Hello,

We make lifting gear for small machine shops and training workshops. We'd like you to design a floor-standing pneumatic balancer: a hand-guided arm on a column, with a hook, that carries the weight while one person steers it. It will put castings, vices and chucks onto machines. We expect to sell 60 a year.

It must carry 75 kg. The hook has to work from 0.3 m to 1.6 m above the floor, anywhere between 0.8 m and 1.9 m from the column's axis, all the way round. Steering a full load should take no more than 50 N. People will also lean on it, so allow for a 300 N sideways pull just above the hook. Some shops will want to swap the hook for their own gripper.

Space is tight. The foot may take 700 mm square of concrete floor, where our fitters set M20 anchors, and nothing may rise above 3.4 m. Complete with its column it must stay under 300 kg, because our customers move machines with small shop cranes. The air main gives at least 0.75 MPa at a G3/8 connection; there is often no electricity at the spot. Expect coolant mist and dust.

If the operator lets go or the air fails, the load must stay where it is, and it must still be possible to bring it down. If the load slips off, the arm must not fly up.

We aim at a build cost of 6,000 euros. We are steel fabricators with a machine room. At this number we can't pay for dies or moulds, and our lathes take 800 mm between centres.

Regards

The designer's answer:

## What 75 kg does to the arm

The load weighs 75 × 9.81 = 736 N. I size the arm for a hook 2,350 mm from the column's axis, because the radius shrinks as the boom tilts.

| Case | From the load | With the arm's weight, estimated |
|---|---|---|
| Lifting, about the boom's pivot | 736 N × 1.19 m = 876 N m | 1,330 N m |
| Tilting the column | 736 × 2.35 = 1,730 N m | 2,300 N m |
| Tilting the elbow | 736 × 1.065 = 784 N m | 900 N m |

The 300 N pull adds 300 × 1.065 = 320 N m about the elbow's axis, or up to 300 × 0.83 = 250 N m to its tilt, which the table leaves out.

## Covering a ring of floor from one column

| Option | Verdict |
|---|---|
| Rigid boom | One radius at each height; can't cover 0.8 to 1.9 m |
| Level rail with a trolley | Covers the ring, but sticks out 1.9 m even when the load is close |
| Boom with a folding forearm | Chosen |

The boom is 1,190 mm long between pins. The elbow axis lies 95 mm beyond it, and the forearm is 1,065 mm. A rod 160 mm above the boom makes a parallelogram, so the elbow stays upright and the forearm level. The load's effect on the lift is then the same wherever the forearm points.

The boom moves 41° each way, which gives 2 × 1,190 × 118/180 = 1,560 mm at the hook.

## One pressure for every height

A counterweight 500 mm behind the pivot would need 75 × 1,190/500 = 179 kg for the load alone. That leaves 121 kg for the rest, and it would have to change with every load. Air carries the weight instead.

A cylinder pinned straight to the boom's tail is simplest. With its other pin 500 mm above the tail, its lever with the boom fully down is 122 mm, where balance needs 136 mm. That error of 11% puts about 120 N on the operator's hand, against the 50 N allowed.

So the cylinder stands fixed and pushes a carriage straight down a linear guide. Two rollers on the tail, 180 mm from the pivot, run in the carriage. Both levers shrink with the same cosine, so the ratio stays 1,190/180 = 6.6.

- **Bore:** 125 mm at 0.69 MPa gives 8,468 N, or 1,524 N m with the boom level. A 100 mm bore gives 975 N m, which is too little.
- **Stroke:** 236 of 245 mm is used; three buffers end the travel.
- **Guide:** at the ends the rollers stand 41 mm off the piston rod, so 7.4 kN gives 300 N m. The roller guide bears 900 N m.
- **Cost:** a cylinder built into the head would be shorter. The 6,000 euro aim decides for a stock compact one, 326 mm long.

## Joints that a hand can move

No joint has a motor or reducer.

| Axis | Load | Structure |
|---|---|---|
| Slew | 2,200 N m at the lower bearing | Two taper roller bearings; 82 MPa in the 65 mm seat |
| Lift | 1,330 N m, estimated | 1,524 N m from the cylinder |
| Elbow | 900 N m | Two taper roller bearings; 73 MPa in the 50 mm seat |
| Swivel | 300 N × 0.708 m = 212 N m | Two taper roller bearings; 144 MPa in the 25 mm seat before the notch |

The column is a 120 × 8 mm tube. Plain bending gives 31 MPa, and 54 MPa beside the hand hole, but it leans by about 4 mrad. With the forearm out to the side, the load then drifts downhill with at most 736 × 1.065 × 0.0044 = 3.4 N m. Sprung acetal rings on slew and elbow drag with an estimated 13 N m and hold it.

The boom is an 80 × 80 × 4 mm tube. A closed section is needed because a forearm out to the side twists it with 900 N m, which gives 19 MPa away from its slots; the stress beside them must be worked out before release, and if it's too high, the tube needs a thicker wall.

With the forearm folded back the rod is a strut: 736 × 0.827/0.121 = 5.0 kN from the load. At 25 mm diameter it buckles at 28 kN.

## When the load slips off

The trapped air still pushes up with 876 N m. A band brake on the 80 mm hub would need 876/0.04 = 22 kN at its rim, and something to trigger it. I use an oil strut, pinned to the boom 82 mm from the pivot. A fast rise lifts a loose ball onto its seat and locks the oil. The estimated peak of 31 kN on the 30 mm ram makes 440 bar.

## What 60 a year asks of the pieces

Without dies or moulds, everything starts as plate, bar or tube. Seats that must line up are bored after welding.

| Pieces | Material | Process |
|---|---|---|
| Base plate; column | S235 | Plasma cut; sawn |
| Slew spindle | C45 | Turned |
| Slew housing, elbow block, cylinder seat | S355 | Milled |
| Head plates, fork plates | S355 | Laser cut, then reamed or bored |
| Elbow cheeks | S235 | Laser cut, reamed |
| Boom and forearm tubes | S355 | Sawn, milled |
| Hubs, tip boss, elbow and swivel shafts | S355 | Turned |
| Carriage, ram eye | C45 | Milled |
| Pressure tube, ram | C45 | Turned; ram ground and chromed |
| Pivot pins | 16MnCr5 | Turned, case hardened, ground |
| Parallel rod | C45 | Cut and threaded; at 960 mm too long for the lathes |
| Guard, box cover | DC01 | Laser cut, rolled |
| Manifolds | Aluminium 6061-T6 | Milled |
| Brake rings | Acetal | Laser cut, bored |

Bought: cylinder, linear guide, bearings, seals, buffers, valves, hand control, fittings and hook.

## Air without electricity

A filter regulator set to 0.7 MPa also limits the load to about 90 kg. A 10 mm tube runs up inside the column, and the air goes on through the hollow spindle and a rotary elbow into a valve box on the head, so the arm can slew without end. Four 3.2 mm tubes run through boom, elbow shaft, forearm and drop tube to the hand control.

The hand control moves the lift only while a key is held. With no key held, or no supply, the cylinder is shut in. Check valves keep a sagging main from lowering the load, a burst valve guards the cylinder's port, and a cord at the column vents the cylinder to bring the load down.

## Putting it together and getting back in

1. Weld the stand. Ream the dowel holes through the mating head and elbow pieces together, before paint.
2. Build the spindle, bearings and housing, and bolt them to the column.
3. Fit the plate with guide and carriage, then the cylinder.
4. Slide the boom, with the oil strut, onto its pin; close the head with the second plate.
5. Add rod, forearm, drop tube, hook, valve panel and cover.

A covered hand hole reaches the air fitting under the spindle. The box cover comes off after four screws and a 9 mm lift.

## Against the brief

| Target | Verdict |
|---|---|
| 75 kg | To be tested; 15% torque in hand on the estimated arm weight |
| Hook 0.3 to 1.6 m | Met: 0.21 to 1.77 m |
| 0.8 to 1.9 m from the axis | Met: 0.64 to 2.13 m over that height |
| All the way round | Met: no slew stop |
| 50 N to steer | To be tested; slew drag alone is 16 N at 0.8 m |
| 300 N side pull | To be tested; an estimated 265 MPa in the swivel shaft's root |
| Other grippers | Met: flange with four M8 on a 94 mm circle |
| 700 mm foot, M20 anchors | Met: 620 mm, 24 mm holes |
| Below 3.4 m | Met: 3.07 m with the boom up |
| Under 300 kg | Met as drawn, on the estimate of 267 kg; that leaves 33 kg for the oil damper still to come; to be weighed with it |
| 0.75 MPa, G3/8, no electricity | Met at rest: set to 0.7 MPa, no wiring; the regulator's drop at full flow is to be tested |
| Mist and dust | To be tested; open needle bearings in the rod's forks would take in both, so sealed ones are fitted, 16 mm wide instead of 12, in fork plates as thick |
| Load stays, and can be lowered | Not met when let go at full speed: it may swing on by 0.17 m; holding and lowering are to be tested |
| No fly-up | To be tested; should lock at about 0.5 m/s |
| No dies or moulds, 800 mm lathes | Met: longest turned piece 218 mm |
| 6,000 euros | Not costed; prices for bought parts and shop hours, damper included, must be added up before release |

Still open before release:

- A full load lifted with the rocker leaves an estimated 0.04 MPa in hand, so a sagging main stalls the lift. If the regulator's own drop uses that up, a larger one must be fitted.
- The rocker stands at 1.83 m when the hook is at 1.6 m, which is high for a short operator. I must ask the buyer who has to reach it; if it's too high, the control needs a new place.
- The elbow shaft's shoulder fillet sees an estimated 190 MPa. Its fatigue strength, side pull included, is to be calculated; if it falls short, the shaft needs a stronger steel.

The gravest point is open too: the load rides on an air spring and, let go at full speed, may swing on by an estimated 0.17 m, enough to crush a hand. Before release the lift must get an oil damper that works both ways and runs free only while a key is held, tested to stop a full 75 kg and still let the empty arm sink when the cord is pulled. Its force, its release valve and its place on the head have still to be worked out; the model that follows doesn't have it.

design.py (build123d, millimetres) builds the pieces and their assembly, and ends with product, the parts list, where each made piece names the folder of its shop programs. Its other words: bodies: what moves as one, the first standing still; joins: how the copies of a body hold; joints: a tree, each at 0 in the pose drawn; stops: copies that meet at the end of a range; loops: pins that close a linkage; cables: drawn only; order: each copy with the way it comes from, and how far; show: about six seconds of the product at work; stands: false if it is held, hung or bolted down; mounted: what a wall, door or bench holds; slack: loose by nature, but captive; along: threaded on before the wire is fixed; carries: the load of its use; yearly: how many are made in a year; spec: the ratings, loads, sizes and flows of such a product; drives: what moves each axis; tools: tool points with their payload; tolerances: datums, sizes and fits that matter, by piece. Part 1 of 5:

FILE: design.py
"""Floor-column pneumatic balancer for 75 kg: slewing head, parallelogram boom, folding forearm, drop tube and hook."""

import math
from collections import namedtuple
from functools import cache

from build123d import *


# ---------------------------------------------------------------- standards
Thread = namedtuple("Thread", "d pitch core clear", defaults=[None])  # major diameter, pitch, tap drill, clearance hole
M4, M5, M6, M8 = Thread(4, 0.7, 3.3, 4.5), Thread(5, 0.8, 4.2, 5.5), Thread(6, 1, 5, 6.6), Thread(8, 1.25, 6.8, 9)
M10, M12, M16, M24 = Thread(10, 1.5, 8.5, 11), Thread(12, 1.75, 10.2, 13.5), Thread(16, 2, 14, 17.5), Thread(24, 3, 21)
M8X1, M16X15, M20X15 = Thread(8, 1, 7), Thread(16, 1.5, 14.5), Thread(20, 1.5, 18.5)
M24X2, M50X15, M65X2 = Thread(24, 2, 22), Thread(50, 1.5, 48.5), Thread(65, 2, 63)
G14, G38 = Thread(13.16, 1.337, 11.8), Thread(16.66, 1.337, 15)  # ISO 228 pipe threads
RUN_OUT = 3  # pitches of tap drill under a blind thread
# Cap screws are class 12.9; they, the rod button, the ram, the valve seat and the swivel nut are set in threadlocker.
CAP_HEAD = {4: (7, 3), 5: (8.5, 4), 6: (10, 5), 8: (13, 6), 10: (16, 8), 12: (18, 10), 16: (24, 14)}  # ISO 4762: head, key
BUTTON_HEAD = {4: (7.6, 2.2, 2.5), 6: (10.5, 3.3, 4), 10: (17.5, 5.5, 6)}  # ISO 7380: head, height, key
SUNK_HEAD, SUNK_KEY = 2.24, {4: 2.5, 6: 4}  # ISO 10642: head over thread, key
HEXAGON = {5: 8, 12: 18, 20: 30, 24: 36}  # ISO 4017, 4032, 4035: across flats
WASHER_5, WASHER_12, WASHER_24 = (5.3, 10, 1), (13, 24, 2.5), (25, 44, 4)  # ISO 7089: bore, outside, thickness
WAVE_WASHER = (5.3, 10, 0.5)  # DIN 137, pressed flat
DISC_SPRING, DISC_SPRING_H, DISC_SPRINGS = (5.2, 10, 0.5), 0.56, 7  # DIN 2093 A10: 0.75 high when free, 325 N as fitted; the stack follows 1.3 mm of wear
M4_POCKET, M5_POCKET = 8, 9.5  # counterbores for cap screws' heads
BREAK, SHEET_BREAK, LEAD = 0.5, 0.3, 1  # chamfers: a broken edge, the same on thin sheet, a lead-in
SLIP, PLAY, PRESS = 0.03, 0.2, 0.02  # a sliding fit's and a loose pilot's clearance, and a bearing ring's interference
WELD_PLAY = 0.5  # beside a face that is welded, rolled or laser cut

Ring = namedtuple("Ring", "bore od width")
Taper = namedtuple("Taper", "bore od width cup_width roller rollers angle corner", defaults=[LEAD])
Clip = namedtuple("Clip", "thick groove slot band lug hole gap")
SLEW_BEARING = Taper(65, 100, 23, 17.5, 8, 27, 17, 1.5)  # 32013
ELBOW_BEARING = Taper(50, 72, 15, 12, 5, 32, 13, 0.6)  # 32910
SWIVEL_BEARING = Taper(25, 42, 12, 9, 4, 22, 12)  # 32905
BOOM_BEARING, BOOM_RACE = Ring(25, 62, 25.4), 37  # 3305-2RS
FORK_BEARING, NEEDLE_D, NEEDLES, NEEDLE_CUP_WALL, NEEDLE_SEAL = Ring(25, 32, 16), 2.5, 26, 1, 3  # HK2516-2RS, with a lip seal in each end
ROLLER, ROLLER_RACE = Ring(12, 32, 15), 18  # track roller NATR12
SLEW_SEAL, ELBOW_SEAL, SWIVEL_SEAL = Ring(75, 100, 10), Ring(55, 72, 8), Ring(32, 42, 7)  # DIN 3760
RAM_SEAL, BACK_UP_RING, RAM_WIPER = Ring(30, 40, 7), Ring(30, 40, 1.5), Ring(30, 40, 5)
SLEW_NUT, SLEW_NUT_SLOT = Ring(65, 85, 12), (7, 3)  # DIN 981 KM13; its slots' width and depth
TAB_WASHER, TAB_WASHER_D, TAB_W, TAB_IN, TABS = Ring(65.2, 79, 1.5), 92, 8, 2.5, 19  # DIN 5406 MB13
TRUNNION_BUSH, EYE_BUSH, RAM_BUSH = Ring(18, 20, 15), Ring(25, 28, 25), Ring(30, 34, 15)
SHIM, SWIVEL_SHIM, PLUG_RING, PANEL_SLEEVE = Ring(50, 62, 1), Ring(25, 35, 0.5), Ring(8.2, 11.5, 1), Ring(6.4, 12, 8)
TUBE_GUARD, TUBE_GUARD_HOLE, COLUMN_BUSH = Ring(10, 12, 10), 12.1, Ring(12, 14, 10)  # nylon bushes where air tubes pass through steel
SLEW_SEAT, ELBOW_SEAT = SLEW_BEARING.od - 2 * PRESS, ELBOW_BEARING.od - 2 * PRESS  # P7 for the cups
FORK_SEAT, BOSS_SEAT = FORK_BEARING.od - PRESS, SWIVEL_BEARING.od - PRESS  # N7
HUB_SEAT = BOOM_BEARING.od - PRESS / 2  # M7
HUB_CLIP = Clip(2, 65, 2.15, 5.5, 7.3, 2.5, 8.1)  # DIN 472 62 x 2
AXLE_CLIP = Clip(1, 11.5, 1.1, 1.8, 3.3, 1.7, 3.3)  # DIN 471 12 x 1
TANK_O_RING, CAP_O_RING = (42, 2.5), (42, 1.5)  # bore and cord
DOWEL_D, DOWEL_L, SMALL_DOWEL_D = 10, 20, 6  # ISO 2338
NIPPLE_STUD, NIPPLE_HEXAGON, NIPPLE_HEXAGON_H = 5.5, 7, 3  # DIN 71412 A, M6
NIPPLE_HEAD = [(6, 0), (4.9, 1.4), (4.9, 2.8), (6.5, 3.8), (6.5, 4.9), (3.2, 7.5)]  # diameter, height over the hexagon
MAIN_TUBE, MAIN_BORE, PILOT_TUBE, PILOT_BEND, PORT_L = 10, 6.5, 3.2, 14, 10  # air tubes, a pilot tube's tightest bend, and the length of a push-in port

X, Y, Z = Vector(1, 0, 0), Vector(0, 1, 0), Vector(0, 0, 1)
RISING, HANGING = (Align.CENTER, Align.CENTER, Align.MIN), (Align.CENTER, Align.CENTER, Align.MAX)
SIDES = (-1, 1)


def polar(radius, degrees):
    return radius * math.cos(math.radians(degrees)), radius * math.sin(math.radians(degrees))


def bolt_circle(diameter, z, first=45, count=4):
    return [(*polar(diameter / 2, first + k * 360 / count), z) for k in range(count)]


# ---------------------------------------------------------------- axes
PIVOT_Z = 2100  # the boom's pivot over the floor
PIN_SPAN = 160  # from the boom's pins up to the parallel rod's
BOOM_L, ELBOW_OFFSET, FOREARM_L = 1190, 95, 1065  # together the working radius
FOREARM_DROP = 171  # from the boom's end pin down to the forearm's middle
TAIL_L, CARRIAGE_TRAVEL = 180, 118  # the cylinder's lever, and its travel each way from level
LIFT = math.degrees(math.asin(CARRIAGE_TRAVEL / TAIL_L))  # 1560 mm at the hook
ELBOW_SWING, SWIVEL_SWING = 150, 150  # each way
DROOP, FOLD = 36.5, 90
PAYLOAD_KG, SUPPLY_MPA, CHECK_MPA = 75, 0.7, 0.01  # a check valve takes CHECK_MPA to open

# ---------------------------------------------------------------- stand
BASE_W, BASE_T, BASE_R = 620, 20, 30
ANCHOR_D = 24  # for M20 floor anchors
ANCHORS = [tuple(Vector(275, 205, BASE_T).rotate(Axis.Z, 90 * k)) for k in range(4)]
COLUMN_D, COLUMN_WALL = 120, 8
GUSSET_T, GUSSET_H, GUSSET_FOOT, GUSSET_TOP, GUSSET_TOE, GUSSET_R = 10, 448, 240, 22, 14, 600
FLANGE_Z, FLANGE_D, FLANGE_T, FLANGE_FLAT = 1801, 190, 16, 89  # the two flanges meet at FLANGE_Z
FLANGE_BOLTS = bolt_circle(160, 0)
REGISTER_D, REGISTER_H, COLUMN_SOCKET = 60, 4, 3  # the spindle's pilot, and the column's recess in its flange
COLUMN_L = FLANGE_Z - FLANGE_T + COLUMN_SOCKET - BASE_T
RIB_T, RIB_H, RIB_TOP, RIB_TOE, RIB_SNIPE = 10, 135, 28, 12, 6
AIR_SET_Y, AIR_SET_Z = -140, 1160  # its port axis
AIR_SET_W, AIR_SET_TOP, AIR_SET_FOOT, AIR_SET_CORNER, AIR_SET_GAUGE = 56, 35, -42, 7, 28
AIR_SET_KNOB, AIR_SET_COLLAR, AIR_SET_BOWL, AIR_SET_DRAIN = (42, 103), (54, 46), (57, -135), (20, -152)  # diameter, end
AIR_SET_STRAP_W, AIR_SET_STRAP_T, AIR_SET_STRAP_H = 70, 2, 28
BRACKET_W, BRACKET_H, BRACKET_T, BRACKET_R, BRACKET_Y, BRACKET_Z = 90, 45, 6, 8, -92, 1212
BRACKET_LEG = -BRACKET_Y - math.sqrt((COLUMN_D / 2) ** 2 - (BRACKET_W / 2 - BRACKET_T) ** 2)
BRACKET_SCREWS = [(27 * side, 0, 0) for side in SIDES]
HOSE_ENTRY_ANGLE = -55  # the supply enters the column behind the air set
# Through a hand hole between two flange ribs, on the column's far side, the fingers reach the supply tube's fitting under the spindle.
HAND_HOLE_ANGLE, HAND_HOLE_Z, HAND_HOLE_W, HAND_HOLE_H, HAND_HOLE_R = 45, 1710, 56, 100, 16
HATCH_ARC, HATCH_H, HATCH_T, HATCH_R, HATCH_SCREWS = 66, 132, 1.5, 6, (-58, 58)  # its cover; the screws' heights over its middle
HOSE_ENTRY = (*polar(COLUMN_D / 2, HOSE_ENTRY_ANGLE - HAND_HOLE_ANGLE), AIR_SET_Z - BASE_T)
HATCH_POINTS = [(COLUMN_D / 2, 0, HAND_HOLE_Z - BASE_T + z) for z in HATCH_SCREWS]

# ---------------------------------------------------------------- slew
HEAD_GAP, HOUSING_H, HOUSING_Z = 130, 80, 1889  # the housing is square and sets the plates' distance
NECK_R = 12  # where the spindle's neck meets its flange
SEAL_GAP = 1  # between a lip seal and its bearing
SLEW_LOW_SEAT = SLEW_SEAL.width + SEAL_GAP + SLEW_BEARING.width
SLEW_RIB_D = 89  # between the two cups
SPINDLE_SHOULDER = HOUSING_Z - FLANGE_Z + SLEW_SEAL.width + SEAL_GAP
SPINDLE_TOP, SPINDLE_THREAD, PORT_THREAD = HOUSING_Z - FLANGE_Z + HOUSING_H + 15, 16, 11
KEYWAY_DEPTH, KEYWAY_L = 3, 21  # for the tab washer
SPINDLE_NOSE_D, SPINDLE_NOSE = ELBOW_SEAL.bore, SPINDLE_TOP + 19  # it passes through the cover and is the brake ring's drum
HOUSING_SCREWS = [(45 * side, 45) for side in SIDES]  # x, and height over the housing's underside
HOUSING_DOWELS = [(52 * side, 67) for side in SIDES]
HOUSING_THREAD, DOWEL_HOLE = 28, 12
COVER_D, COVER_T, COVER_CROWN_D, COVER_H, COVER_WALL, COVER_PILOT, COVER_HOLE = 128, 5, 104, 22, 6, 3, SPINDLE_NOSE_D + 1
COVER_ROOM_D = 97  # the room that the cage of a 32013 asks for in front of its cup
COVER_SCREWS, COVER_THREAD = bolt_circle(116, 0), 9
UNION_D, UNION_HEX, UNION_HEX_H, UNION_H, UNION_PORT_Z, UNION_ROOM = 24, 17, 6, 31, 22, 4  # the rotary elbow
SUPPLY_Y = FLANGE_Z + SPINDLE_NOSE + UNION_PORT_Z - PIVOT_Z

# ---------------------------------------------------------------- head; plate points are x, and height over the pivot
PLATE_T = 10
PLATE_FRONT, PLATE_BACK, PLATE_REAR, PLATE_NOSE = -92, 97, 247, -63
PLATE_BOTTOM, PLATE_STEP, PLATE_TOP, PLATE_CHIN, PLATE_BROW, PLATE_HEEL_R, PLATE_STEP_R = -185, 190, 490, -97, 425, 25, 2
PIN_D = BOOM_BEARING.bore
PIN_THREAD, PIN_SOFT_END = 9, 15
PIN_POINTS = [(0, 0), (0, PIN_SPAN)]
CAP_D, CAP_T, CAP_SCREW_R = 58, 6, 21
CAP_SCREWS = [(0, CAP_SCREW_R * side) for side in SIDES]
PIN_CAP_SCREWS = [(x + u, y + v) for x, y in PIN_POINTS for u, v in CAP_SCREWS]
SPACER_D, SHORT_SPACER, ROD_SPACER, LONG_SPACER = 34, 5, 16, 20
STAY_D, STAY_THREAD = 20, 22
STAY_POINTS = [(-45, 470), (45, 470), (0, 307)]
SIGHT_HOLES = [(0, 400, 25), (89, -145, 16)]  # x, height, diameter
HOSE_HOLE_D, SUPPLY_HOLE, PILOT_HOLE = 16, (0, SUPPLY_Y), (30, 95)  # behind the box
CYLINDER_X = 177
SEAT_L, SEAT_T, SEAT_THREAD = 2 * (PLATE_REAR - CYLINDER_X), 14, 17
SEAT_SCREW_X = (-40, 0, 40)
SEAT_DOWEL_X = (-20, 20)  # they hold the cylinder parallel to the guide's groove
FLOOR_X, FLOOR_Y, FLOOR_L, FLOOR_T, FLOOR_THREAD = 162, -184, 88, 12, 12  # the buffer plate's middle and underside
FLOOR_SCREW_X = (-30, 0, 30)
# Two buffers over the rollers take the loaded arm, one under the piston rod takes the cylinder; they give 2 of the 4.5 mm of spare stroke.
BUFFER_D, BUFFER_H, BUFFER_PLATE, BUFFER_STUD = 40, 12, 3, 12
TOP_BUFFERS = [(-42, 22 * side, -SEAT_T) for side in SIDES]  # from the cylinder's face
SEAT_POINTS, SEAT_DOWELS = ([(CYLINDER_X + x, PLATE_STEP - SEAT_T / 2) for x in row] for row in (SEAT_SCREW_X, SEAT_DOWEL_X))
FLOOR_POINTS = [(FLOOR_X + x, FLOOR_Y + FLOOR_T / 2) for x in FLOOR_SCREW_X]
SPARE_POINTS = [(x + 28 * side, y) for x, y in ((CYLINDER_X, 45), (0, 105)) for side in SIDES]  # threads for limit switches and a rating plate
HOUSING_POINTS = [(x, HOUSING_Z - PIVOT_Z + z) for x, z in HOUSING_SCREWS]
DOWEL_POINTS = [(x, HOUSING_Z - PIVOT_Z + z) for x, z in HOUSING_DOWELS]
PANEL_POINTS = [(x, y) for x in (-56, 219) for y in (-80, 135)]  # both plates are drilled in one jig
GUARD_T, GUARD_END, GUARD_THREAD = 1.5, HEAD_GAP / 2 + 2, 8  # it keeps fingers from the carriage, behind and below
GUARD_W, GUARD_L, GUARD_FOOT = HEAD_GAP + 2 * PLATE_T, PLATE_STEP - PLATE_BOTTOM + GUARD_T, PLATE_REAR + GUARD_T - GUARD_END
GUARD_REAR_SCREWS, GUARD_FOOT_SCREW = (160, -120), 100  # heights, and x

# ---------------------------------------------------------------- lift cylinder and carriage
CYLINDER_W, CYLINDER_BORE, CYLINDER_STROKE = 140, 125, 245
CYLINDER_FLOOR, PISTON_T, CYLINDER_HEAD = 25, 31, 25  # the 81 mm that a compact cylinder of this bore needs over its stroke
CYLINDER_H = CYLINDER_FLOOR + CYLINDER_STROKE + PISTON_T + CYLINDER_HEAD  # the shortest body that is sold for the stroke
CYLINDER_PILOT_D, CYLINDER_PILOT_H, CYLINDER_LID, CYLINDER_PORT_IN = 50, 4, 6, 24
CYLINDER_BARREL_D, CYLINDER_RIB_W, CYLINDER_BOSS_D = 136, 44, 24  # the profile: a round barrel, a rib on each face and a lobe round each bolt
CYLINDER_SQUARE, CYLINDER_THREAD, CYLINDER_CLIP = 110, 22, 9
CYLINDER_BOLTS = [(u * CYLINDER_SQUARE / 2, v * CYLINDER_SQUARE / 2) for u in SIDES for v in SIDES]
CYLINDER_FEED, CYLINDER_VENT = (-24, -CYLINDER_W / 2, CYLINDER_H - CYLINDER_PORT_IN), (28, -CYLINDER_W / 2, CYLINDER_PORT_IN)
PISTON_ROD_D, PISTON_THREAD, PISTON_FLATS, PISTON_FLATS_L = 36, 20, 32, 8
SILENCER_D, SILENCER_L, SILENCER_HEX = 24, 66, 24
# At the ends of the lift the rollers stand 41 mm off the piston rod: 300 N m with 75 kg, on a roller guide that bears 900 N m.
GUIDE_L, GUIDE_W, GUIDE_H, GUIDE_WAIST, GUIDE_SINK = 344, 20, 20, 14.6, 8.5  # size 20 roller rail
GUIDE_Y, GUIDE_PITCH = 7, 60
GUIDE_POINTS = [(CYLINDER_X, GUIDE_Y + GUIDE_PITCH * (k - 2.5)) for k in range(6)]
GUIDE_GROOVE_W, GUIDE_GROOVE_DEPTH, GUIDE_GROOVE_R = GUIDE_W + 2 * SLIP, 2, 3  # the rail's milled bed
RUNNER_L, RUNNER_STEEL, RUNNER_W, RUNNER_H, RUNNER_GAP, RUNNER_THREAD = 106.2, 78, 44, 30, 4.6, 7  # its long block
RUNNER_BX, RUNNER_BY, RUNNER_RISE = 50, 32, 2  # hole pitches, and its middle over the rollers
RUNNER_SLOT, RUNNER_KEY = RUNNER_W + PLAY, 3  # the block lies in a slot, and is turned against its flanks the way of the rollers' moment before it is screwed tight
RAIL_L, RAIL_W, RAIL_T, RAIL_X, RAIL_Y, RAIL_PITCH, RAIL_TRACK = 94, 15, 10, -15, 14.5, 80, 64
CARRIAGE_FRONT, CARRIAGE_WALL, TAIL_SLOT_END = -42, 9, -20
CARRIAGE_TOP, CARRIAGE_BOTTOM = PLATE_STEP - SEAT_T - BUFFER_H - CARRIAGE_TRAVEL, FLOOR_Y + FLOOR_T + BUFFER_H + CARRIAGE_TRAVEL
CARRIAGE_BACK, TAIL_SLOT = HEAD_GAP / 2 + GUIDE_GROOVE_DEPTH - RUNNER_H, 2 * RAIL_Y - RAIL_W
CARRIAGE_ROOF, CARRIAGE_JAW = ROLLER.od / 2 + RAIL_T, -ROLLER.od / 2 - PLAY - RAIL_T
ROOF_SINK, JAW_SINK, WALL_SINK = 9, 5, 5  # counterbores
ROOF_SCREWS = [(RAIL_X + u * RAIL_PITCH / 2, v * RAIL_Y, CARRIAGE_TOP) for v in SIDES for u in SIDES]
JAW_SCREWS = [(RAIL_X + u * RAIL_PITCH / 2, RAIL_Y, CARRIAGE_BOTTOM) for u in SIDES]
WALL_SCREWS = [(u * RUNNER_BY / 2, CARRIAGE_BACK - CARRIAGE_WALL + WALL_SINK, RUNNER_RISE + v * RUNNER_BX / 2) for v in SIDES for u in SIDES]
# The piston rod pushes through a button that floats under a keeper plate, so that the guide puts no side load on it.
BUTTON_D, BUTTON_LAND_D, BUTTON_CROWN, BUTTON_NECK_D, BUTTON_H, BUTTON_FLOAT = 32, 12, 0.8, 24, 18, 1
BUTTON_FLATS, BUTTON_FLATS_L, BUTTON_STUD, BUTTON_RELIEF, BUTTON_POCKET = 21, 7, 17, 4, 6
KEEPER_L, KEEPER_W, KEEPER_T, KEEPER_THREAD = 70, 40, 4, 11
KEEPER_SCREWS = [(0, 26 * side, CARRIAGE_TOP) for side in SIDES]
PISTON_ROD_END = CARRIAGE_TOP - BUTTON_POCKET + BUTTON_H
PISTON_ROD_L = PLATE_STEP + CYLINDER_FLOOR + CYLINDER_STROKE / 2 - PISTON_ROD_END

# ---------------------------------------------------------------- boom and parallel rod
BOOM_W, BOOM_WALL, BOOM_R = 80, 4, 6
BOOM_START, BOOM_COPE = 44, 18  # from the two pins to the tube's sawn ends
HUB_D, CHEEK_GAP = 80, 100
ROOT_HUB_L, END_HUB_L = HEAD_GAP - 2 * SHORT_SPACER, CHEEK_GAP - 2 * SHORT_SPACER
ROOT_PLATE_T, ROOT_PLATE_L, ROOT_PLATE_H, ROOT_EYE_R = 10, 178, 84, 55
TAIL_T, TAIL_ROOT, TAIL_TIP_R = 12, 52, 13
LOCK_ARM, RAM_SLOT_W, RAM_SLOT_END = 82, 36, 142  # where the anti-jump unit takes the boom
BULKHEAD_T, BULKHEAD_X, BULKHEAD_SNIPE, BULKHEAD_WAY = 8, -144, 4, (-22, 22)  # it keeps the tube square at the slot's end
BULKHEAD_W = BOOM_W - 2 * BOOM_WALL - PLAY
PILOT_EXIT, PILOT_EXIT_W, PILOT_EXIT_L = 95, 14, 50  # the pilot tubes leave before the end hub
AXLE_END = 1.5  # beyond a circlip's groove
AXLE_GRIP = TAIL_T / 2 + ROLLER.width + 2 * PLAY
ROD_D, ROD_THREAD, ROD_NUT_H = 25, 42, 12  # with the forearm folded back the rod is a strut: 5.6 kN, and it buckles at 28 kN
FORK_T, FORK_H, FORK_EYE_R, LONG_FORK, SHORT_FORK, FORK_BLOCK_T = FORK_BEARING.width, 50, 28, 195, 85, 25
FORK_GAP = HEAD_GAP - 2 * (ROD_SPACER + WELD_PLAY + FORK_T)  # the long fork straddles the oil reservoir and its lock ring
ELBOW_FORK_GAP = CHEEK_GAP - 2 * (SHORT_SPACER + WELD_PLAY + FORK_T)
FORK_SLEEVE_L = ELBOW_FORK_GAP - 2 * WASHER_24[2] - WELD_PLAY  # in the short fork it holds two washers against the needle bearings, to keep chips off their seals
ROD_L = BOOM_L - LONG_FORK - SHORT_FORK + 2 * FORK_BLOCK_T

# ---------------------------------------------------------------- anti-jump unit; heights from its trunnions
# Filled with HLP 10 oil to 5 mm over the valve seat, boom down, and dipped through the fill plug. The ball shuts when the hook
# rises at about 0.5 m/s; a load that breaks away at the full supply pressure then gives a peak of 31 kN, 440 bar. Lowering the arm frees it.
LOCK_PEAK_N = 31000
TRUNNION = (-72, 400)
TRUNNION_CAP_D, TRUNNION_PIN_L, TRUNNION_SCREW_R = 42, 25, 14.5
TRUNNION_SCREWS = bolt_circle(2 * TRUNNION_SCREW_R, 0)
TRUNNION_POINTS = [(TRUNNION[0] + u, TRUNNION[1] + v) for u, v, _ in TRUNNION_SCREWS]
YOKE_W, YOKE_L, YOKE_H, YOKE_BORE_L = 64, HEAD_GAP - 2 * BREAK, 36, 16
FILL_PLUGS, FILL_THREAD, FILL_PLUG = [(0, 20 * side, YOKE_H / 2) for side in SIDES], 10, (12, 3, 8, 4)  # DIN 908: collar, its height, length, key
BREATHER_BORE = 2  # one plug lets the air over the oil in and out
TANK_D, TANK_BORE, TANK_END, TANK_PILOT_D, TANK_PILOT_H, TANK_THREAD, TANK_RELIEF = 60, 46, -139, 52, 4, 17, 3
LOCK_RING_D, LOCK_RING_H, LOCK_RING_HOLES, LOCK_RING_HOLE = 62, 8, bolt_circle(56, 0, 0, 2), 3
BARREL_END, BARREL_SHOULDER, BARREL_THREAD = -262, -123, 29
BARREL_SPIGOT, BARREL_NOSE, BARREL_NOSE_D = -98, -78, 30
O_RING_Z, O_RING_GROOVE_D, O_RING_GROOVE_W = -111, 42, 3.4
RAM_BORE, RAM_ROOM_TOP, RAM_SEAL_Z, RAM_SEAL_GROOVE = 30.5, -108, -239, RAM_SEAL.width + BACK_UP_RING.width + PLAY
BALL_D, BALL_FLOOR, BALL_PORT_D, BALL_PORTS = 10, -104.5, 3.5, bolt_circle(10.5, 0, 0, 2)  # a fast rise lifts the ball onto its seat
VALVE_SEAT_L, VALVE_SEAT_BORE, VALVE_SEAT_HEAD_D, VALVE_SEAT_HEAD_H, VALVE_SEAT_FLATS, VALVE_SEAT_RELIEF = 16, 6, 20, 4, 17, 2
RAM_D, RAM_L, RAM_STUD, RAM_RELIEF, RAM_FLATS, RAM_FLATS_L, RAM_NOSE = RAM_SEAL.bore - 2 * SLIP, 198, 20, 4, 27, 10, 3
EYE_R, EYE_TOP, EYE_TOP_W = 23, 36, 32
EYE_W = BOOM_W - 2 * (BOOM_WALL + LONG_SPACER + 2 * WELD_PLAY)

# ---------------------------------------------------------------- elbow; cheek points are from the boom's end pin
CHEEK_TOP_R, CHEEK_HEEL_R, CHEEK_FRONT, CHEEK_BOTTOM = 33, 42, -147, -111
BLOCK_W, BLOCK_H, BLOCK_Z, BLOCK_RIB_D, BLOCK_THREAD = CHEEK_GAP, 67, -112, 64, 13
BLOCK_SCREWS = [(37 * side, z) for side in SIDES for z in (12, 54)]  # x from the elbow's axis, height over the block's underside
BLOCK_DOWELS = [(37 * side, 33) for side in SIDES]
CHEEK_POINTS, CHEEK_DOWELS = ([(x - ELBOW_OFFSET, BLOCK_Z + z) for x, z in points] for points in (BLOCK_SCREWS, BLOCK_DOWELS))
ELBOW_LOW_SEAT = ELBOW_SEAL.width + SEAL_GAP + ELBOW_BEARING.width
NIPPLE_Z, NIPPLE_THREAD = 40, 8
STOP_T, STOP_W, STOP_H, STOP_DROP, STOP_THREAD = 12, 38, 68, 11, 8
STOP_SLOT, STOP_X = STOP_W + PLAY, BLOCK_W / 2 - 6  # the slot's flanks take the peg's blow
STOP_SCREWS = [(11 * side, 36) for side in SIDES]  # y, height over the block's underside
BRAKE_T, BRAKE_SLIT, BRAKE_GAP = 10, 3, 1  # all brake rings
Brake = namedtuple("Brake", "bore od ear_w ear_l screw_x")
ELBOW_BRAKE = Brake(ELBOW_SEAL.bore, 73, 22, 43, 35.5)  # about 13 N m, three times the loaded forearm's drift; the slew has the same ring
NUT_TRAP_W, NUT_TRAP_DEPTH, SPRING_ROOM = HEXAGON[5] + PLAY, 4, 11  # the ear holds the nut, so a key alone sets the brake
ANCHOR_PIN_X, ANCHOR_LUG_W, ANCHOR_LUG_R = -42, 16, 44
ELBOW_CAP_D, ELBOW_CAP_T, ELBOW_CAP_GAP, ELBOW_CAP_PILOT = 78, 5, SHIM.width, 3  # the cap seats on the shaft; the shim is chosen to set the bearings
ELBOW_CAP_SCREWS, ELBOW_CAP_THREAD, ELBOW_WAY_D = bolt_circle(32, 0, 90, 2), 14, 11

# ---------------------------------------------------------------- forearm; x forward from the elbow's axis, z from the tube's middle
ARM_W, ARM_WALL, ARM_R, ARM_BACK, ARM_COPE = 50, 4, 6, 50, 16
STIFFENER_T, STIFFENER_W, STIFFENER_TIP_W, STIFFENER_WAIST, STIFFENER_L = 12, 44, 34, 60, 255
DISC_D, DISC_T, DISC_PILOT_D, DISC_PILOT_H = 128, 10, 18, 5
DISC_R = 4  # the root of the shaft's neck; a chamfer of this size under the brake ring's bore clears it
PEG_D, PEG_L, PEG_R = 16, 32, 54  # it stands in disc and stiffener, and bears 1000 N m: 75 kg swung into the stop at 0.4 m/s
PEG_SEAT = PEG_D - 1.5 * PRESS  # a drive fit
DISC_Z, ARM_BLOCK_Z = ARM_W / 2 + STIFFENER_T, FOREARM_DROP + BLOCK_Z
ELBOW_SHOULDER, ELBOW_SHAFT_TOP = ARM_BLOCK_Z + ELBOW_SEAL.width + SEAL_GAP, ARM_BLOCK_Z + BLOCK_H - ELBOW_CAP_PILOT
PLUG_W, PLUG_L, PLUG_CORNER = ARM_W - 2 * ARM_WALL - PLAY, 90, 2  # it closes the tube's root, and is milled to suit each lot of tube
PLUG_WAY_W, PLUG_WAY_DEPTH, PLUG_BOLT, PLUG_THREAD = 14, 26, (-24, 0), 16
PLUG_SCREWS, PLUG_SCREW_THREAD = [(-41, 12), (30, 12)], 9
BOSS_D, BOSS_H, BOSS_RIB_D, BOSS_RIB_TOP, BOSS_WAY_Z, BOSS_WAY_D = 55, 100, 36, -18, 13, 16
BOSS_STOP_Z, BOSS_STOP_FACE, BOSS_STOP_FACE_D = -2, 27, 12
BOSS_LOW_SEAT = SWIVEL_SEAL.width + SEAL_GAP + SWIVEL_BEARING.width
BOSS_MOUTH_D, BOSS_MOUTH_Z = 45, 3  # room for a socket on the swivel nut
BOSS_CAP_D, BOSS_CAP_T, BOSS_CAP_KNOB_D, BOSS_CAP_KNOB_H, BOSS_CAP_NECK_D, BOSS_CAP_NECK_H = 50, 3, 16, 6, 11, 3
BOSS_CAP_PLUG, BOSS_CAP_RING_Z, BOSS_CAP_GROOVE_D, BOSS_CAP_GROOVE_W = 9, -5, 42.4, 2  # a greased O-ring, squeezed 13%, holds the cap
KEY_W, KEY_TOP, KEY_BOTTOM = 10, 12, -58

# ---------------------------------------------------------------- swivel, drop tube and hook; heights from the forearm's middle
SWIVEL_TOP, SWIVEL_THREAD, SWIVEL_FLAT, SWIVEL_WAY_D, SWIVEL_NUT_H = 12, 14, 8.5, 11, 10
SWIVEL_SHOULDER = SWIVEL_SEAL.width + SEAL_GAP - BOSS_H / 2  # the top of a collar, which carries the seal's lip and the lower cone
SWIVEL_ROOT_R = 2  # under that collar; a hand's 300 N at the tool flange give 265 MPa in it
LUG_WASHER_Z = BOSS_RIB_TOP + SWIVEL_BEARING.width + SWIVEL_SHIM.width  # the nut draws the washer onto this step with 60 N m; the shim is chosen to set the bearings
LUG_WASHER_T, LUG_WASHER_D, LUG_W, LUG_R = 6, 32, 12, 20
DRUM_D, DRUM_TOP, SLEEVE_TOP, SLEEVE_D, SLEEVE_END, SLEEVE_PILOT, SLEEVE_BORE = 36, -51, -61.5, 47, -118, 12, 24
SLEEVE_SLOT_Z, SLEEVE_SLOT_W, SLEEVE_SLOT_L = -94, 16, 30  # a way out for a tool's air lines
CLIP_SCREW_Z, CLIP_THREAD, TIE_HOLE_Z, TIE_HOLE_D = -68, 8, -142, 7  # a screw for their clip, and a hole for their tie
SWIVEL_BRAKE = Brake(DRUM_D, 62, 26, 58, 45)
DROP_D, DROP_WALL, TOOL_Z = 42.4, 4, -759  # TOOL_Z: the tool flange's face
TOOL_D, TOOL_T, TOOL_WELD_ROOM = 112, 10, 4
TOOL_SCREWS = bolt_circle(94, 0, 0)
DROP_L = SLEEVE_END - TOOL_Z - TOOL_WELD_ROOM
WINDOW_Z, WINDOW_W, WINDOW_L = -562, 20, 96
# The hand control lies on the tube's rear, as low as the tool flange lets it: the rocker rides from 445 to 2005 mm over the floor.
HAND_VALVE_Z, HAND_VALVE_L, HAND_VALVE_W, HAND_VALVE_T, HAND_VALVE_SADDLE = -566, 172, 32, 12, 5  # from its top down
PORT_BLOCK = (30, 18, 32)  # depth, width and length of what stands in the window
HAND_VALVE_SCREWS, HAND_VALVE_SINK = (-622, -666), 5
HAND_VALVE_PORTS = [(x + DROP_D / 2, -y, z) for x, y, z in bolt_circle(10, 0)]
KEYS_W, PADDLE_Z, PADDLE_L, PADDLE_H, ROCKER_Z, ROCKER_L, ROCKER_H = 26, -592, 44, 5, -704, 56, 6  # wide enough for a glove
STOP_BUTTON_Z, STOP_BUTTON_D, STOP_BUTTON_H, STOP_STEM_D, STOP_STEM_H = -644, 28, 12, 16, 5
LUG_T, HOOK_LUG_W, HOOK_LUG_R, HOOK_PIN_DROP = 10, 48, 18, 36
HOOK_PIN_Z = TOOL_Z - TOOL_T - HOOK_PIN_DROP
LINK_WIRE, LINK_L, LINK_INSIDE = 7, 20, 14  # the hook's sizes are from its pin
HOOK_BODY_D, HOOK_BODY_TOP, HOOK_BODY_END, HOOK_DOME_R, HOOK_BOLT_Z, HOOK_BOLT_D = 42, -25, -70, 15, -39, 10
HOOK_EYE_Z, HOOK_R, HOOK_BAR, HOOK_BEAK_R, HOOK_BEAK_ANGLE = -113, 26, 18, 11, 45

# ---------------------------------------------------------------- control box; points are x, and height over the pivot
BOX_FRONT, BOX_REAR, BOX_BOTTOM, BOX_TOP, BOX_FACE, BOX_R, BOX_T = -72, 235, -123, 152, 320, 35, 1.5
BOX_W, BOX_X, BOX_H, BOX_Y = BOX_REAR - BOX_FRONT, (BOX_FRONT + BOX_REAR) / 2, BOX_TOP - BOX_BOTTOM - 2 * BOX_T, (BOX_BOTTOM + BOX_TOP) / 2
PANEL_BACK, PANEL_T, PANEL_R, PANEL_LIP = HEAD_GAP / 2 + PLATE_T + PANEL_SLEEVE.width, 4, 4, 26
BOX_LIP_X, BOX_LIP_W, BOX_LIP_H, BOX_LIFT = 131, 30, 10, 9  # two lips hang the cover on the panel until it is lifted
PANEL_W, PANEL_H, PANEL_Y, BOX_DEPTH = BOX_W - 2 * BOX_T - WELD_PLAY, BOX_H - BOX_LIFT - 2, BOX_Y + BOX_LIFT / 2, BOX_FACE - PANEL_BACK
BOX_SCREW_Y, BOX_SCREW_IN = (-95, 122), 16  # from the box's middle, and from the panel's back
BOX_NOTCH_IN, BOX_NOTCH_W, BOX_NOTCH_H = 62, 12, 22  # from the box's face
BOX_SLOT_X, BOX_SLOT_L, BOX_SLOT_W = 100, 180, 32  # along the back of its top
BOX_VENT_L, BOX_VENT_W, BOX_CORD_WAY = 160, 14, 12
GROMMET_HOLE, GROMMET_BORE, GROMMET_D, GROMMET_LIP = 20, 15, 25, 2
PORT_Z, FOOT_T, FOOT_EAR, FOOT_SKEW = 32, 4, 7, 13  # all valves: port height, mounting foot
Valve = namedtuple("Valve", "w l h")
REGULATOR, COMMAND, BOOSTER, HOLDER = Valve(30, 30, 56), Valve(36, 36, 62), Valve(50, 50, 76), Valve(36, 40, 70)
RESERVOIR, BLEEDER = Valve(36, 36, 130), Valve(22, 28, 42)
FLOAT_LINE_X, LIFT_LINE_Y = 183, 68  # booster and holding valve stand in a row, as do command valve, cylinder manifold and holding valve
REGULATOR_AT, COMMAND_AT, BOOSTER_AT, HOLDER_AT = (37, 7), (-22, LIFT_LINE_Y), (FLOAT_LINE_X, -8), (FLOAT_LINE_X, LIFT_LINE_Y)
RESERVOIR_AT, BLEEDER_AT = (170, 128), (-36, -45)
REGULATOR_KNOB, COMMAND_MUFFLER, BOOSTER_MUFFLER, BLEEDER_STEM = (20, 24), (20, 30), (30, 28), (8, 12)  # diameter and length
COMMAND_PORT_Z, HOLDER_PILOT_Z, BOOSTER_PILOT_Z, BLEEDER_PORT_Z = (34, 48), 56, 66, 20
CORD_D, CORD_END_Z, CORD_HANDLE_D, CORD_HANDLE_TOP_D, CORD_HANDLE_L = 3, 1500, 20, 10, 40  # the lowering valve's cord hangs beside the column
MANIFOLD_X, MANIFOLD_L, MANIFOLD_W, MANIFOLD_H = 88, 60, 36, 46
MANIFOLDS_AT = [(MANIFOLD_X, SUPPLY_Y), (MANIFOLD_X, LIFT_LINE_Y)]  # one for the supply, one for the cylinder
MANIFOLD_BRANCH, MANIFOLD_TAPPING = ((x, MANIFOLD_W / 2, PORT_Z) for x in (8, -14))
MANIFOLD_SCREWS, MANIFOLD_THREAD = [(22 * side, -12.5, MANIFOLD_H) for side in SIDES], 6
Fitting = namedtuple("Fitting", "thread stud hexagon height tube reach body", defaults=[None, None])  # an elbow has a reach and a body diameter
MAIN_FITTING, CHECK_VALVE, PILOT_FITTING = Fitting(G14, 7, 17, 24, MAIN_TUBE), Fitting(G14, 7, 17, 32, MAIN_TUBE), Fitting(M5, 4, 10, 17, PILOT_TUBE)
SHUT_OFF, BURST_VALVE = Fitting(G38, 7, 20, 17, MAIN_TUBE, 27, 20), Fitting(G38, 7, 22, 21, MAIN_TUBE, 46, 22)
LEVER_L, LEVER_W, LEVER_T, LEVER_SQUARE, LEVER_NUT, PADLOCK_R, PADLOCK_HOLE = 40, 14, 3, 6, 10, 20, 7  # the shut-off valve's lever, behind the air set


def feet(valve):
    """The two screw holes in a valve's foot."""
    return [(side * (valve.w / 2 + FOOT_EAR), side * FOOT_SKEW) for side in SIDES]


VALVE_PLACES = ((REGULATOR, REGULATOR_AT), (BOOSTER, BOOSTER_AT), (HOLDER, HOLDER_AT), (COMMAND, COMMAND_AT), (RESERVOIR, RESERVOIR_AT), (BLEEDER, BLEEDER_AT))
VALVE_SCREWS = [(x + u, y + v) for valve, (x, y) in VALVE_PLACES for u, v in feet(valve)]
MANIFOLD_POINTS = [(x + u, y + v) for x, y in MANIFOLDS_AT for u, v, _ in MANIFOLD_SCREWS]


# ================================================================ features
def spot(point, way=Z):
    """A place on a face whose outward normal is way."""
    return Location(Plane(origin=point, z_dir=way))


def facing(points, way=Z):
    return Locations(*[spot(point, way) for point in points])


def at_height(points, z):
    return [(point[0], point[1], z) for point in points]


def on_side(points, y):
    return [(x, y, z) for x, z in points]


def drilled(d, depth):
    Cylinder(d / 2, depth, align=HANGING, mode=Mode.SUBTRACT)


def sunk(d, mouth):
    """A 90 degree countersink from mouth down to d."""
    Cone(d / 2, mouth / 2, (mouth - d) / 2, align=HANGING, mode=Mode.SUBTRACT)


def bored(d, depth, lead=BREAK):
    drilled(d, depth)
    sunk(d, d + 2 * lead)


def tapped(thread, depth):
    drilled(thread.d, depth)
    drilled(thread.core, depth + RUN_OUT * thread.pitch)


def break_outline(*faces, size=BREAK):
    chamfer([edge for face in faces for edge in face.outer_wire().edges()], size)


def half_section(*corners, rounds=()):
    """The half section of a turned piece about z, from its corners: (diameter, z) or (diameter, z, chamfer); rounds: (diameter, z, radius)."""
    with BuildSketch(Plane.XZ) as section:
        Polygon(*[(corner[0] / 2, corner[1]) for corner in corners], align=None)
        for d, z, size in (corner for corner in corners if len(corner) == 3):
            chamfer(section.vertices().sort_by_distance((d / 2, z, 0))[0], size)
        for d, z, radius in rounds:
            fillet(section.vertices().sort_by_distance((d / 2, z, 0))[0], radius)
    return section.sketch


def tangent(point, centre, radius, side):
    """Where a line from point touches a circle, passing it on the left (1) or the right (-1)."""
    away = math.degrees(math.atan2(point[1] - centre[1], point[0] - centre[0]))
    x, y = polar(radius, away - side * math.degrees(math.acos(radius / math.dist(point, centre))))
    return centre[0] + x, centre[1] + y


def channel(width, height, thick, radius):
    """The section of a sheet bent to a U, in the xz plane, its back on z = 0."""
    with BuildSketch(Plane.XZ) as section:
        with Locations((0, height)):
            RectangleRounded(width, 2 * height, radius + thick)
            RectangleRounded(width - 2 * thick, 2 * (height - thick), radius, mode=Mode.SUBTRACT)
        Rectangle(width, 2 * height, mode=Mode.INTERSECT)
    return section.sketch


def box_section(width, wall, radius, x):
    with BuildSketch(Plane.YZ.offset(x)) as section:
        RectangleRounded(width, width, radius)
        RectangleRounded(width - 2 * wall, width - 2 * wall, radius - wall, mode=Mode.SUBTRACT)
    return section.sketch


def hexagon(flats, z=0):
    with BuildSketch(Plane.XY.offset(z)) as section:
        RegularPolygon(flats / 2, 6, major_radius=False)
    return section.sketch


def push_in_port(tube):
    Cylinder(tube / 2 + 3, PORT_L, align=RISING)
    Cylinder((tube + PLAY) / 2, PORT_L, align=RISING, mode=Mode.SUBTRACT)


def spanner_flats(flats, z, length):
    with Locations(*[(0, side * flats, z) for side in SIDES]):
        Box(flats, flats, length, align=RISING, mode=Mode.SUBTRACT)


# ================================================================ stand
def make_base_plate():
    with BuildPart() as plate:
        with BuildSketch():
            RectangleRounded(BASE_W, BASE_W, BASE_R)
        extrude(amount=BASE_T)
        break_outline(plate.faces().sort_by(Axis.Z)[-1])
        with facing(ANCHORS):
            bored(ANCHOR_D, BASE_T)
    return plate.part


def hand_hole():
    with BuildSketch(Plane.YZ) as hole:
        with Locations((0, HAND_HOLE_Z - BASE_T)):
            RectangleRounded(HAND_HOLE_W, HAND_HOLE_H, HAND_HOLE_R)
    return hole.sketch


def make_column():
    """Its hand hole looks along +x; 2300 N m give 54 MPa beside it."""
    with BuildPart() as column:
        with BuildSketch():
            Circle(COLUMN_D / 2)
            Circle(COLUMN_D / 2 - COLUMN_WALL, mode=Mode.SUBTRACT)
        extrude(amount=COLUMN_L)
        with facing([HOSE_ENTRY], (*HOSE_ENTRY[:2], 0)):
            drilled(COLUMN_BUSH.od, 2 * COLUMN_WALL)
        extrude(hand_hole(), COLUMN_D / 2, mode=Mode.SUBTRACT)
        with facing(HATCH_POINTS, X):
            drilled(M4.d, 2 * COLUMN_WALL)
    return column.part


def make_hand_hole_cover():
    """Rolled to the column, whose axis is z."""
    with BuildPart() as cover:
        with BuildSketch(Plane.XZ.rotated((0, 0, -HATCH_ARC / 2))):
            with Locations(((COLUMN_D + HATCH_T) / 2, 0)):
                Rectangle(HATCH_T, HATCH_H)
        revolve(axis=Axis.Z, revolution_arc=HATCH_ARC)
        fillet(cover.edges().sort_by(SortBy.LENGTH)[:4], HATCH_R)
        with facing([(COLUMN_D / 2 + HATCH_T, 0, z) for z in HATCH_SCREWS], X):
            drilled(M4.clear, 2 * HATCH_T)
    return cover.part


def make_gusset():
    with BuildPart() as gusset:
        with BuildSketch():
            with BuildLine():
                Polyline((GUSSET_TOP, GUSSET_H), (0, GUSSET_H), (0, 0), (GUSSET_FOOT, 0), (GUSSET_FOOT, GUSSET_TOE))
                RadiusArc((GUSSET_FOOT, GUSSET_TOE), (GUSSET_TOP, GUSSET_H), GUSSET_R)
            make_face()
        extrude(amount=GUSSET_T)
        break_outline(*gusset.faces().filter_by(Plane.XY))
    return gusset.part


def make_flange_rib():
    with BuildPart() as rib:
        with BuildSketch():
            Polygon((0, -RIB_SNIPE), (0, -RIB_H), (RIB_TOE, -RIB_H), (RIB_TOP, 0), (RIB_SNIPE, 0), align=None)
        extrude(amount=RIB_T)
    return rib.part


def flange_flat_and_holes():
    with Locations((0, -FLANGE_FLAT, 0)):
        Box(FLANGE_D, FLANGE_D, FLANGE_T, align=(Align.CENTER, Align.MAX, Align.MIN), mode=Mode.SUBTRACT)
    with facing(at_height(FLANGE_BOLTS, FLANGE_T)):
        drilled(M12.clear, FLANGE_T)


def make_column_flange():
    socket = COLUMN_D + 2 * WELD_PLAY
    with BuildPart() as flange:
        revolve(half_section((socket, 0, BREAK), (FLANGE_D, 0, LEAD), (FLANGE_D, FLANGE_T, LEAD), (REGISTER_D, FLANGE_T, LEAD),
                             (REGISTER_D, COLUMN_SOCKET, BREAK), (socket, COLUMN_SOCKET)), Axis.Z)
        flange_flat_and_holes()
    return flange.part


def make_air_set_bracket():
    with BuildPart() as bracket:
        extrude(channel(BRACKET_W, BRACKET_LEG, BRACKET_T, BRACKET_R), BRACKET_H / 2, both=True)
        with facing(BRACKET_SCREWS, -Z):
            drilled(M6.d, BRACKET_T)
    return bracket.part

# ================================================================ slew
def make_slew_spindle():
    """In one piece with its flange; 2200 N m give 82 MPa at the lower cone. The air passes up its bore, from a G1/4 port below to one above."""
    pilot, neck, seat = REGISTER_D - 2 * SLIP, SLEW_SEAL.bore, SLEW_BEARING.bore + PRESS
    with BuildPart() as spindle:
        revolve(half_section((G14.core, -REGISTER_H), (pilot, -REGISTER_H, LEAD), (pilot, 0), (FLANGE_D, 0, LEAD), (FLANGE_D, FLANGE_T, LEAD), (neck, FLANGE_T),
                             (neck, SPINDLE_SHOULDER, LEAD), (seat, SPINDLE_SHOULDER), (seat, SPINDLE_TOP - SPINDLE_THREAD), (M65X2.d, SPINDLE_TOP - SPINDLE_THREAD),
                             (M65X2.d, SPINDLE_TOP, 1.5 * LEAD), (SPINDLE_NOSE_D, SPINDLE_TOP), (SPINDLE_NOSE_D, SPINDLE_NOSE, LEAD), (G14.core, SPINDLE_NOSE),
                             rounds=[(neck, FLANGE_T, NECK_R), (seat, SPINDLE_SHOULDER, SLEW_BEARING.corner)]), Axis.Z)
        flange_flat_and_holes()
        with Locations(spot((0, 0, SPINDLE_NOSE)), spot((0, 0, -REGISTER_H), -Z)):
            drilled(G14.d, PORT_THREAD)
        with BuildSketch(Plane.XZ.offset(KEYWAY_DEPTH - M65X2.d / 2)):
            with Locations((0, SPINDLE_TOP)):
                SlotOverall(2 * KEYWAY_L, TAB_W, rotation=90)
        extrude(amount=-2 * KEYWAY_DEPTH, mode=Mode.SUBTRACT)
    return spindle.part


def make_slew_housing():
    with BuildPart() as housing:
        Box(HEAD_GAP, HEAD_GAP, HOUSING_H, align=RISING)
        chamfer(housing.edges(), BREAK)
        with facing([(0, 0, HOUSING_H)]):
            drilled(SLEW_RIB_D, HOUSING_H)
            bored(SLEW_SEAT, SLEW_BEARING.width, LEAD)
        with facing([(0, 0, 0)], -Z):
            bored(SLEW_SEAT, SLEW_LOW_SEAT, LEAD)
        with facing(at_height(COVER_SCREWS, HOUSING_H)):
            tapped(M5, COVER_THREAD)
        for side in SIDES:
            with facing(on_side(HOUSING_SCREWS, side * HEAD_GAP / 2), side * Y):
                tapped(M16, HOUSING_THREAD)
            with facing(on_side(HOUSING_DOWELS, side * HEAD_GAP / 2), side * Y):
                bored(DOWEL_D, DOWEL_HOLE)
    return housing.part


def make_slew_cover():
    pilot, ceiling = SLEW_BEARING.od - PLAY, COVER_H - COVER_WALL
    with BuildPart() as cover:
        revolve(half_section((COVER_ROOM_D, -COVER_PILOT), (pilot, -COVER_PILOT, BREAK), (pilot, 0), (COVER_D, 0), (COVER_D, COVER_T, BREAK), (COVER_CROWN_D, COVER_T),
                             (COVER_CROWN_D, COVER_H, LEAD), (COVER_HOLE, COVER_H), (COVER_HOLE, ceiling), (COVER_ROOM_D, ceiling)), Axis.Z)
        with facing(at_height(COVER_SCREWS, COVER_T)):
            drilled(M5.clear, COVER_T)
        with facing([(0, ANCHOR_PIN_X, COVER_H)]):
            bored(SMALL_DOWEL_D, COVER_WALL)
    return cover.part


# ================================================================ head
def head_plate():
    """What the two head plates share."""
    with BuildPart() as plate:
        with BuildSketch() as outline:
            Polygon((PLATE_NOSE, PLATE_BOTTOM), (PLATE_REAR, PLATE_BOTTOM), (PLATE_REAR, PLATE_STEP), (PLATE_BACK, PLATE_STEP), (PLATE_BACK, PLATE_TOP),
                    (PLATE_NOSE, PLATE_TOP), (PLATE_FRONT, PLATE_BROW), (PLATE_FRONT, PLATE_CHIN), align=None)
            fillet(outline.vertices().sort_by_distance((PLATE_REAR, PLATE_BOTTOM, 0))[0], PLATE_HEEL_R)
            fillet(outline.vertices().sort_by_distance((PLATE_BACK, PLATE_STEP, 0))[0], PLATE_STEP_R)
            for x, y, d in SIGHT_HOLES:
                with Locations((x, y)):
                    Circle(d / 2, mode=Mode.SUBTRACT)
        extrude(amount=PLATE_T)
        chamfer(plate.faces().filter_by(Plane.XY).edges(), BREAK)
        for points, d in ((PIN_POINTS, PIN_D), ([TRUNNION], TRUNNION_BUSH.bore)):
            with facing(at_height(points, PLATE_T)):
                bored(d, PLATE_T)
        for points, d in ((HOUSING_POINTS, M16.clear), (STAY_POINTS, M12.clear), (SEAT_POINTS, M8.clear), (FLOOR_POINTS, M6.clear),
                          (PIN_CAP_SCREWS + PANEL_POINTS, M6.d), (TRUNNION_POINTS, M4.d)):
            with facing(at_height(points, PLATE_T)):
                drilled(d, PLATE_T)
        with Locations(*[spot((PLATE_REAR, y, PLATE_T / 2), X) for y in GUARD_REAR_SCREWS], spot((GUARD_FOOT_SCREW, PLATE_BOTTOM, PLATE_T / 2), -Y)):
            tapped(M4, GUARD_THREAD)
    return plate.part


def guide_groove():
    with BuildSketch(Plane.XY.offset(PLATE_T)) as groove:
        with Locations((CYLINDER_X, RUNNER_RISE)):
            RectangleRounded(GUIDE_GROOVE_W, GUIDE_L + 2 * GUIDE_GROOVE_R, GUIDE_GROOVE_R)
    return groove.sketch


def make_guide_side_plate():
    with BuildPart() as plate:
        add(head_plate())
        with facing(at_height(GUIDE_POINTS + SPARE_POINTS, PLATE_T)):
            drilled(M5.d, PLATE_T)
        for points, size in ((GUIDE_POINTS + SPARE_POINTS, M5), (PANEL_POINTS, M6)):  # these threads lie open on its outside
            with facing(at_height(points, 0), -Z):
                sunk(size.d, size.d + 2 * BREAK)
        for points, d in ((DOWEL_POINTS, DOWEL_D), (SEAT_DOWELS, SMALL_DOWEL_D)):
            with facing(at_height(points, 0), -Z):
                bored(d, PLATE_T)
        extrude(guide_groove(), -GUIDE_GROOVE_DEPTH, mode=Mode.SUBTRACT)
    return plate.part


def make_box_side_plate():
    with BuildPart() as plate:
        add(head_plate())
        for points, d in ((DOWEL_POINTS, DOWEL_D), ([SUPPLY_HOLE, PILOT_HOLE], HOSE_HOLE_D)):
            with facing(at_height(points, PLATE_T)):
                bored(d, PLATE_T)
    return plate.part


def make_head_guard():
    """Its back lies on z = 0; x runs down from the cylinder's seat, round the plates' heel."""
    edges = [side * (HEAD_GAP + PLATE_T) / 2 for side in SIDES]
    with BuildPart() as guard:
        extrude(channel(2 * GUARD_L, GUARD_FOOT, GUARD_T, PLATE_HEEL_R), GUARD_W / 2, both=True)
        split(bisect_by=Plane.YZ)
        heel_lines = guard.faces().filter_by(GeomType.CYLINDER).edges().filter_by(Axis.Y)
        chamfer([edge for edge in guard.edges() if edge.length > 2 * GUARD_T and edge not in heel_lines], SHEET_BREAK)
        with Locations(*[spot((PLATE_STEP - height, y, 0), -Z) for height in GUARD_REAR_SCREWS for y in edges],
                       *[spot((GUARD_L, y, PLATE_REAR + GUARD_T - GUARD_FOOT_SCREW), X) for y in edges]):
            drilled(M5.clear, GUARD_T)
    return guard.part


def make_head_stay():
    with BuildPart() as stay:
        Cylinder(STAY_D / 2, HEAD_GAP)
        chamfer(stay.edges().filter_by(GeomType.CIRCLE), BREAK)
        for side in SIDES:
            with facing([(0, 0, side * HEAD_GAP / 2)], side * Z):
                tapped(M12, STAY_THREAD)
    return stay.part


def make_cylinder_seat():
    with BuildPart() as seat:
        Box(SEAT_L, HEAD_GAP, SEAT_T, align=HANGING)
        bored(CYLINDER_PILOT_D, SEAT_T)
        with facing(at_height(CYLINDER_BOLTS, 0)):
            drilled(M12.clear, SEAT_T)
        with facing(TOP_BUFFERS, -Z):
            drilled(M8.d, SEAT_T)
        with facing([(x, HEAD_GAP / 2, -SEAT_T / 2) for x in SEAT_DOWEL_X], Y):
            bored(SMALL_DOWEL_D, DOWEL_HOLE)
        for side in SIDES:
            with facing([(x, side * HEAD_GAP / 2, -SEAT_T / 2) for x in SEAT_SCREW_X], side * Y):
                tapped(M8, SEAT_THREAD)
    return seat.part


def make_buffer_plate():
    with BuildPart() as plate:
        Box(FLOOR_L, HEAD_GAP, FLOOR_T, align=RISING)
        with facing([(CYLINDER_X - FLOOR_X, 0, FLOOR_T)]):
            drilled(M8.d, FLOOR_T)
        for side in SIDES:
            with facing([(x, side * HEAD_GAP / 2, FLOOR_T / 2) for x in FLOOR_SCREW_X], side * Y):
                tapped(M6, FLOOR_THREAD)
    return plate.part


def make_carriage():
    """A C that opens toward the box: the piston rod stands on its roof, and the boom's tail passes through the roof's slot and the jaw's step."""
    wall, back = CARRIAGE_BACK - CARRIAGE_WALL, CARRIAGE_BACK + RUNNER_KEY
    with BuildPart() as carriage:
        with BuildSketch(Plane.YZ.offset(RAIL_X)):
            Polygon((CARRIAGE_FRONT, CARRIAGE_TOP), (CARRIAGE_FRONT, CARRIAGE_ROOF), (wall, CARRIAGE_ROOF), (wall, CARRIAGE_JAW), (CARRIAGE_FRONT, CARRIAGE_JAW),
                    (CARRIAGE_FRONT, CARRIAGE_BOTTOM), (back, CARRIAGE_BOTTOM), (back, CARRIAGE_TOP), align=None)
        extrude(amount=RAIL_L / 2, both=True)
        with Locations((0, CARRIAGE_BACK, CARRIAGE_BOTTOM)):
            Box(RUNNER_SLOT, RUNNER_KEY, CARRIAGE_TOP - CARRIAGE_BOTTOM, align=(Align.CENTER, Align.MIN, Align.MIN), mode=Mode.SUBTRACT)
        with Locations((TAIL_SLOT_END, TAIL_SLOT / 2, CARRIAGE_JAW)):
            Box(RAIL_L, RAIL_L, RAIL_L, align=Align.MAX, mode=Mode.SUBTRACT)
        with BuildSketch(Plane.XY.offset(CARRIAGE_TOP)):
            with Locations((TAIL_SLOT_END - RAIL_L / 2, 0)):
                SlotOverall(RAIL_L, TAIL_SLOT)
        extrude(amount=CARRIAGE_ROOF - CARRIAGE_TOP, mode=Mode.SUBTRACT)
        with facing([(0, 0, CARRIAGE_TOP)]):
            bored(BUTTON_D + 2 * BUTTON_FLOAT, BUTTON_POCKET)
        with facing(KEEPER_SCREWS):
            tapped(M6, KEEPER_THREAD)
        for points, way, sink, through in ((ROOF_SCREWS, Z, ROOF_SINK, CARRIAGE_TOP - CARRIAGE_ROOF), (JAW_SCREWS, -Z, JAW_SINK, CARRIAGE_JAW - CARRIAGE_BOTTOM),
                                           ([(x, CARRIAGE_FRONT, z) for x, _, z in WALL_SCREWS], -Y, wall + WALL_SINK - CARRIAGE_FRONT, back - CARRIAGE_FRONT)):
            with facing(points, way):
                drilled(M5.clear, through)
                drilled(M5_POCKET, sink)
    return carriage.part


def make_rod_button():
    """It bears on a small land, so that it can rock as well as slide."""
    neck, rim = M16.d - 1.5 * M16.pitch, BUTTON_POCKET - PLAY
    with BuildPart() as button:
        revolve(half_section((0, 0), (BUTTON_LAND_D, 0), (BUTTON_D, BUTTON_CROWN), (BUTTON_D, rim, BREAK), (BUTTON_NECK_D, rim), (BUTTON_NECK_D, BUTTON_H, BREAK), (neck, BUTTON_H),
                             (neck, BUTTON_H + BUTTON_RELIEF), (M16.d, BUTTON_H + BUTTON_RELIEF), (M16.d, BUTTON_H + BUTTON_STUD, 1.5 * LEAD), (0, BUTTON_H + BUTTON_STUD)), Axis.Z)
        spanner_flats(BUTTON_FLATS, BUTTON_H - BUTTON_FLATS_L, BUTTON_FLATS_L)
    return button.part
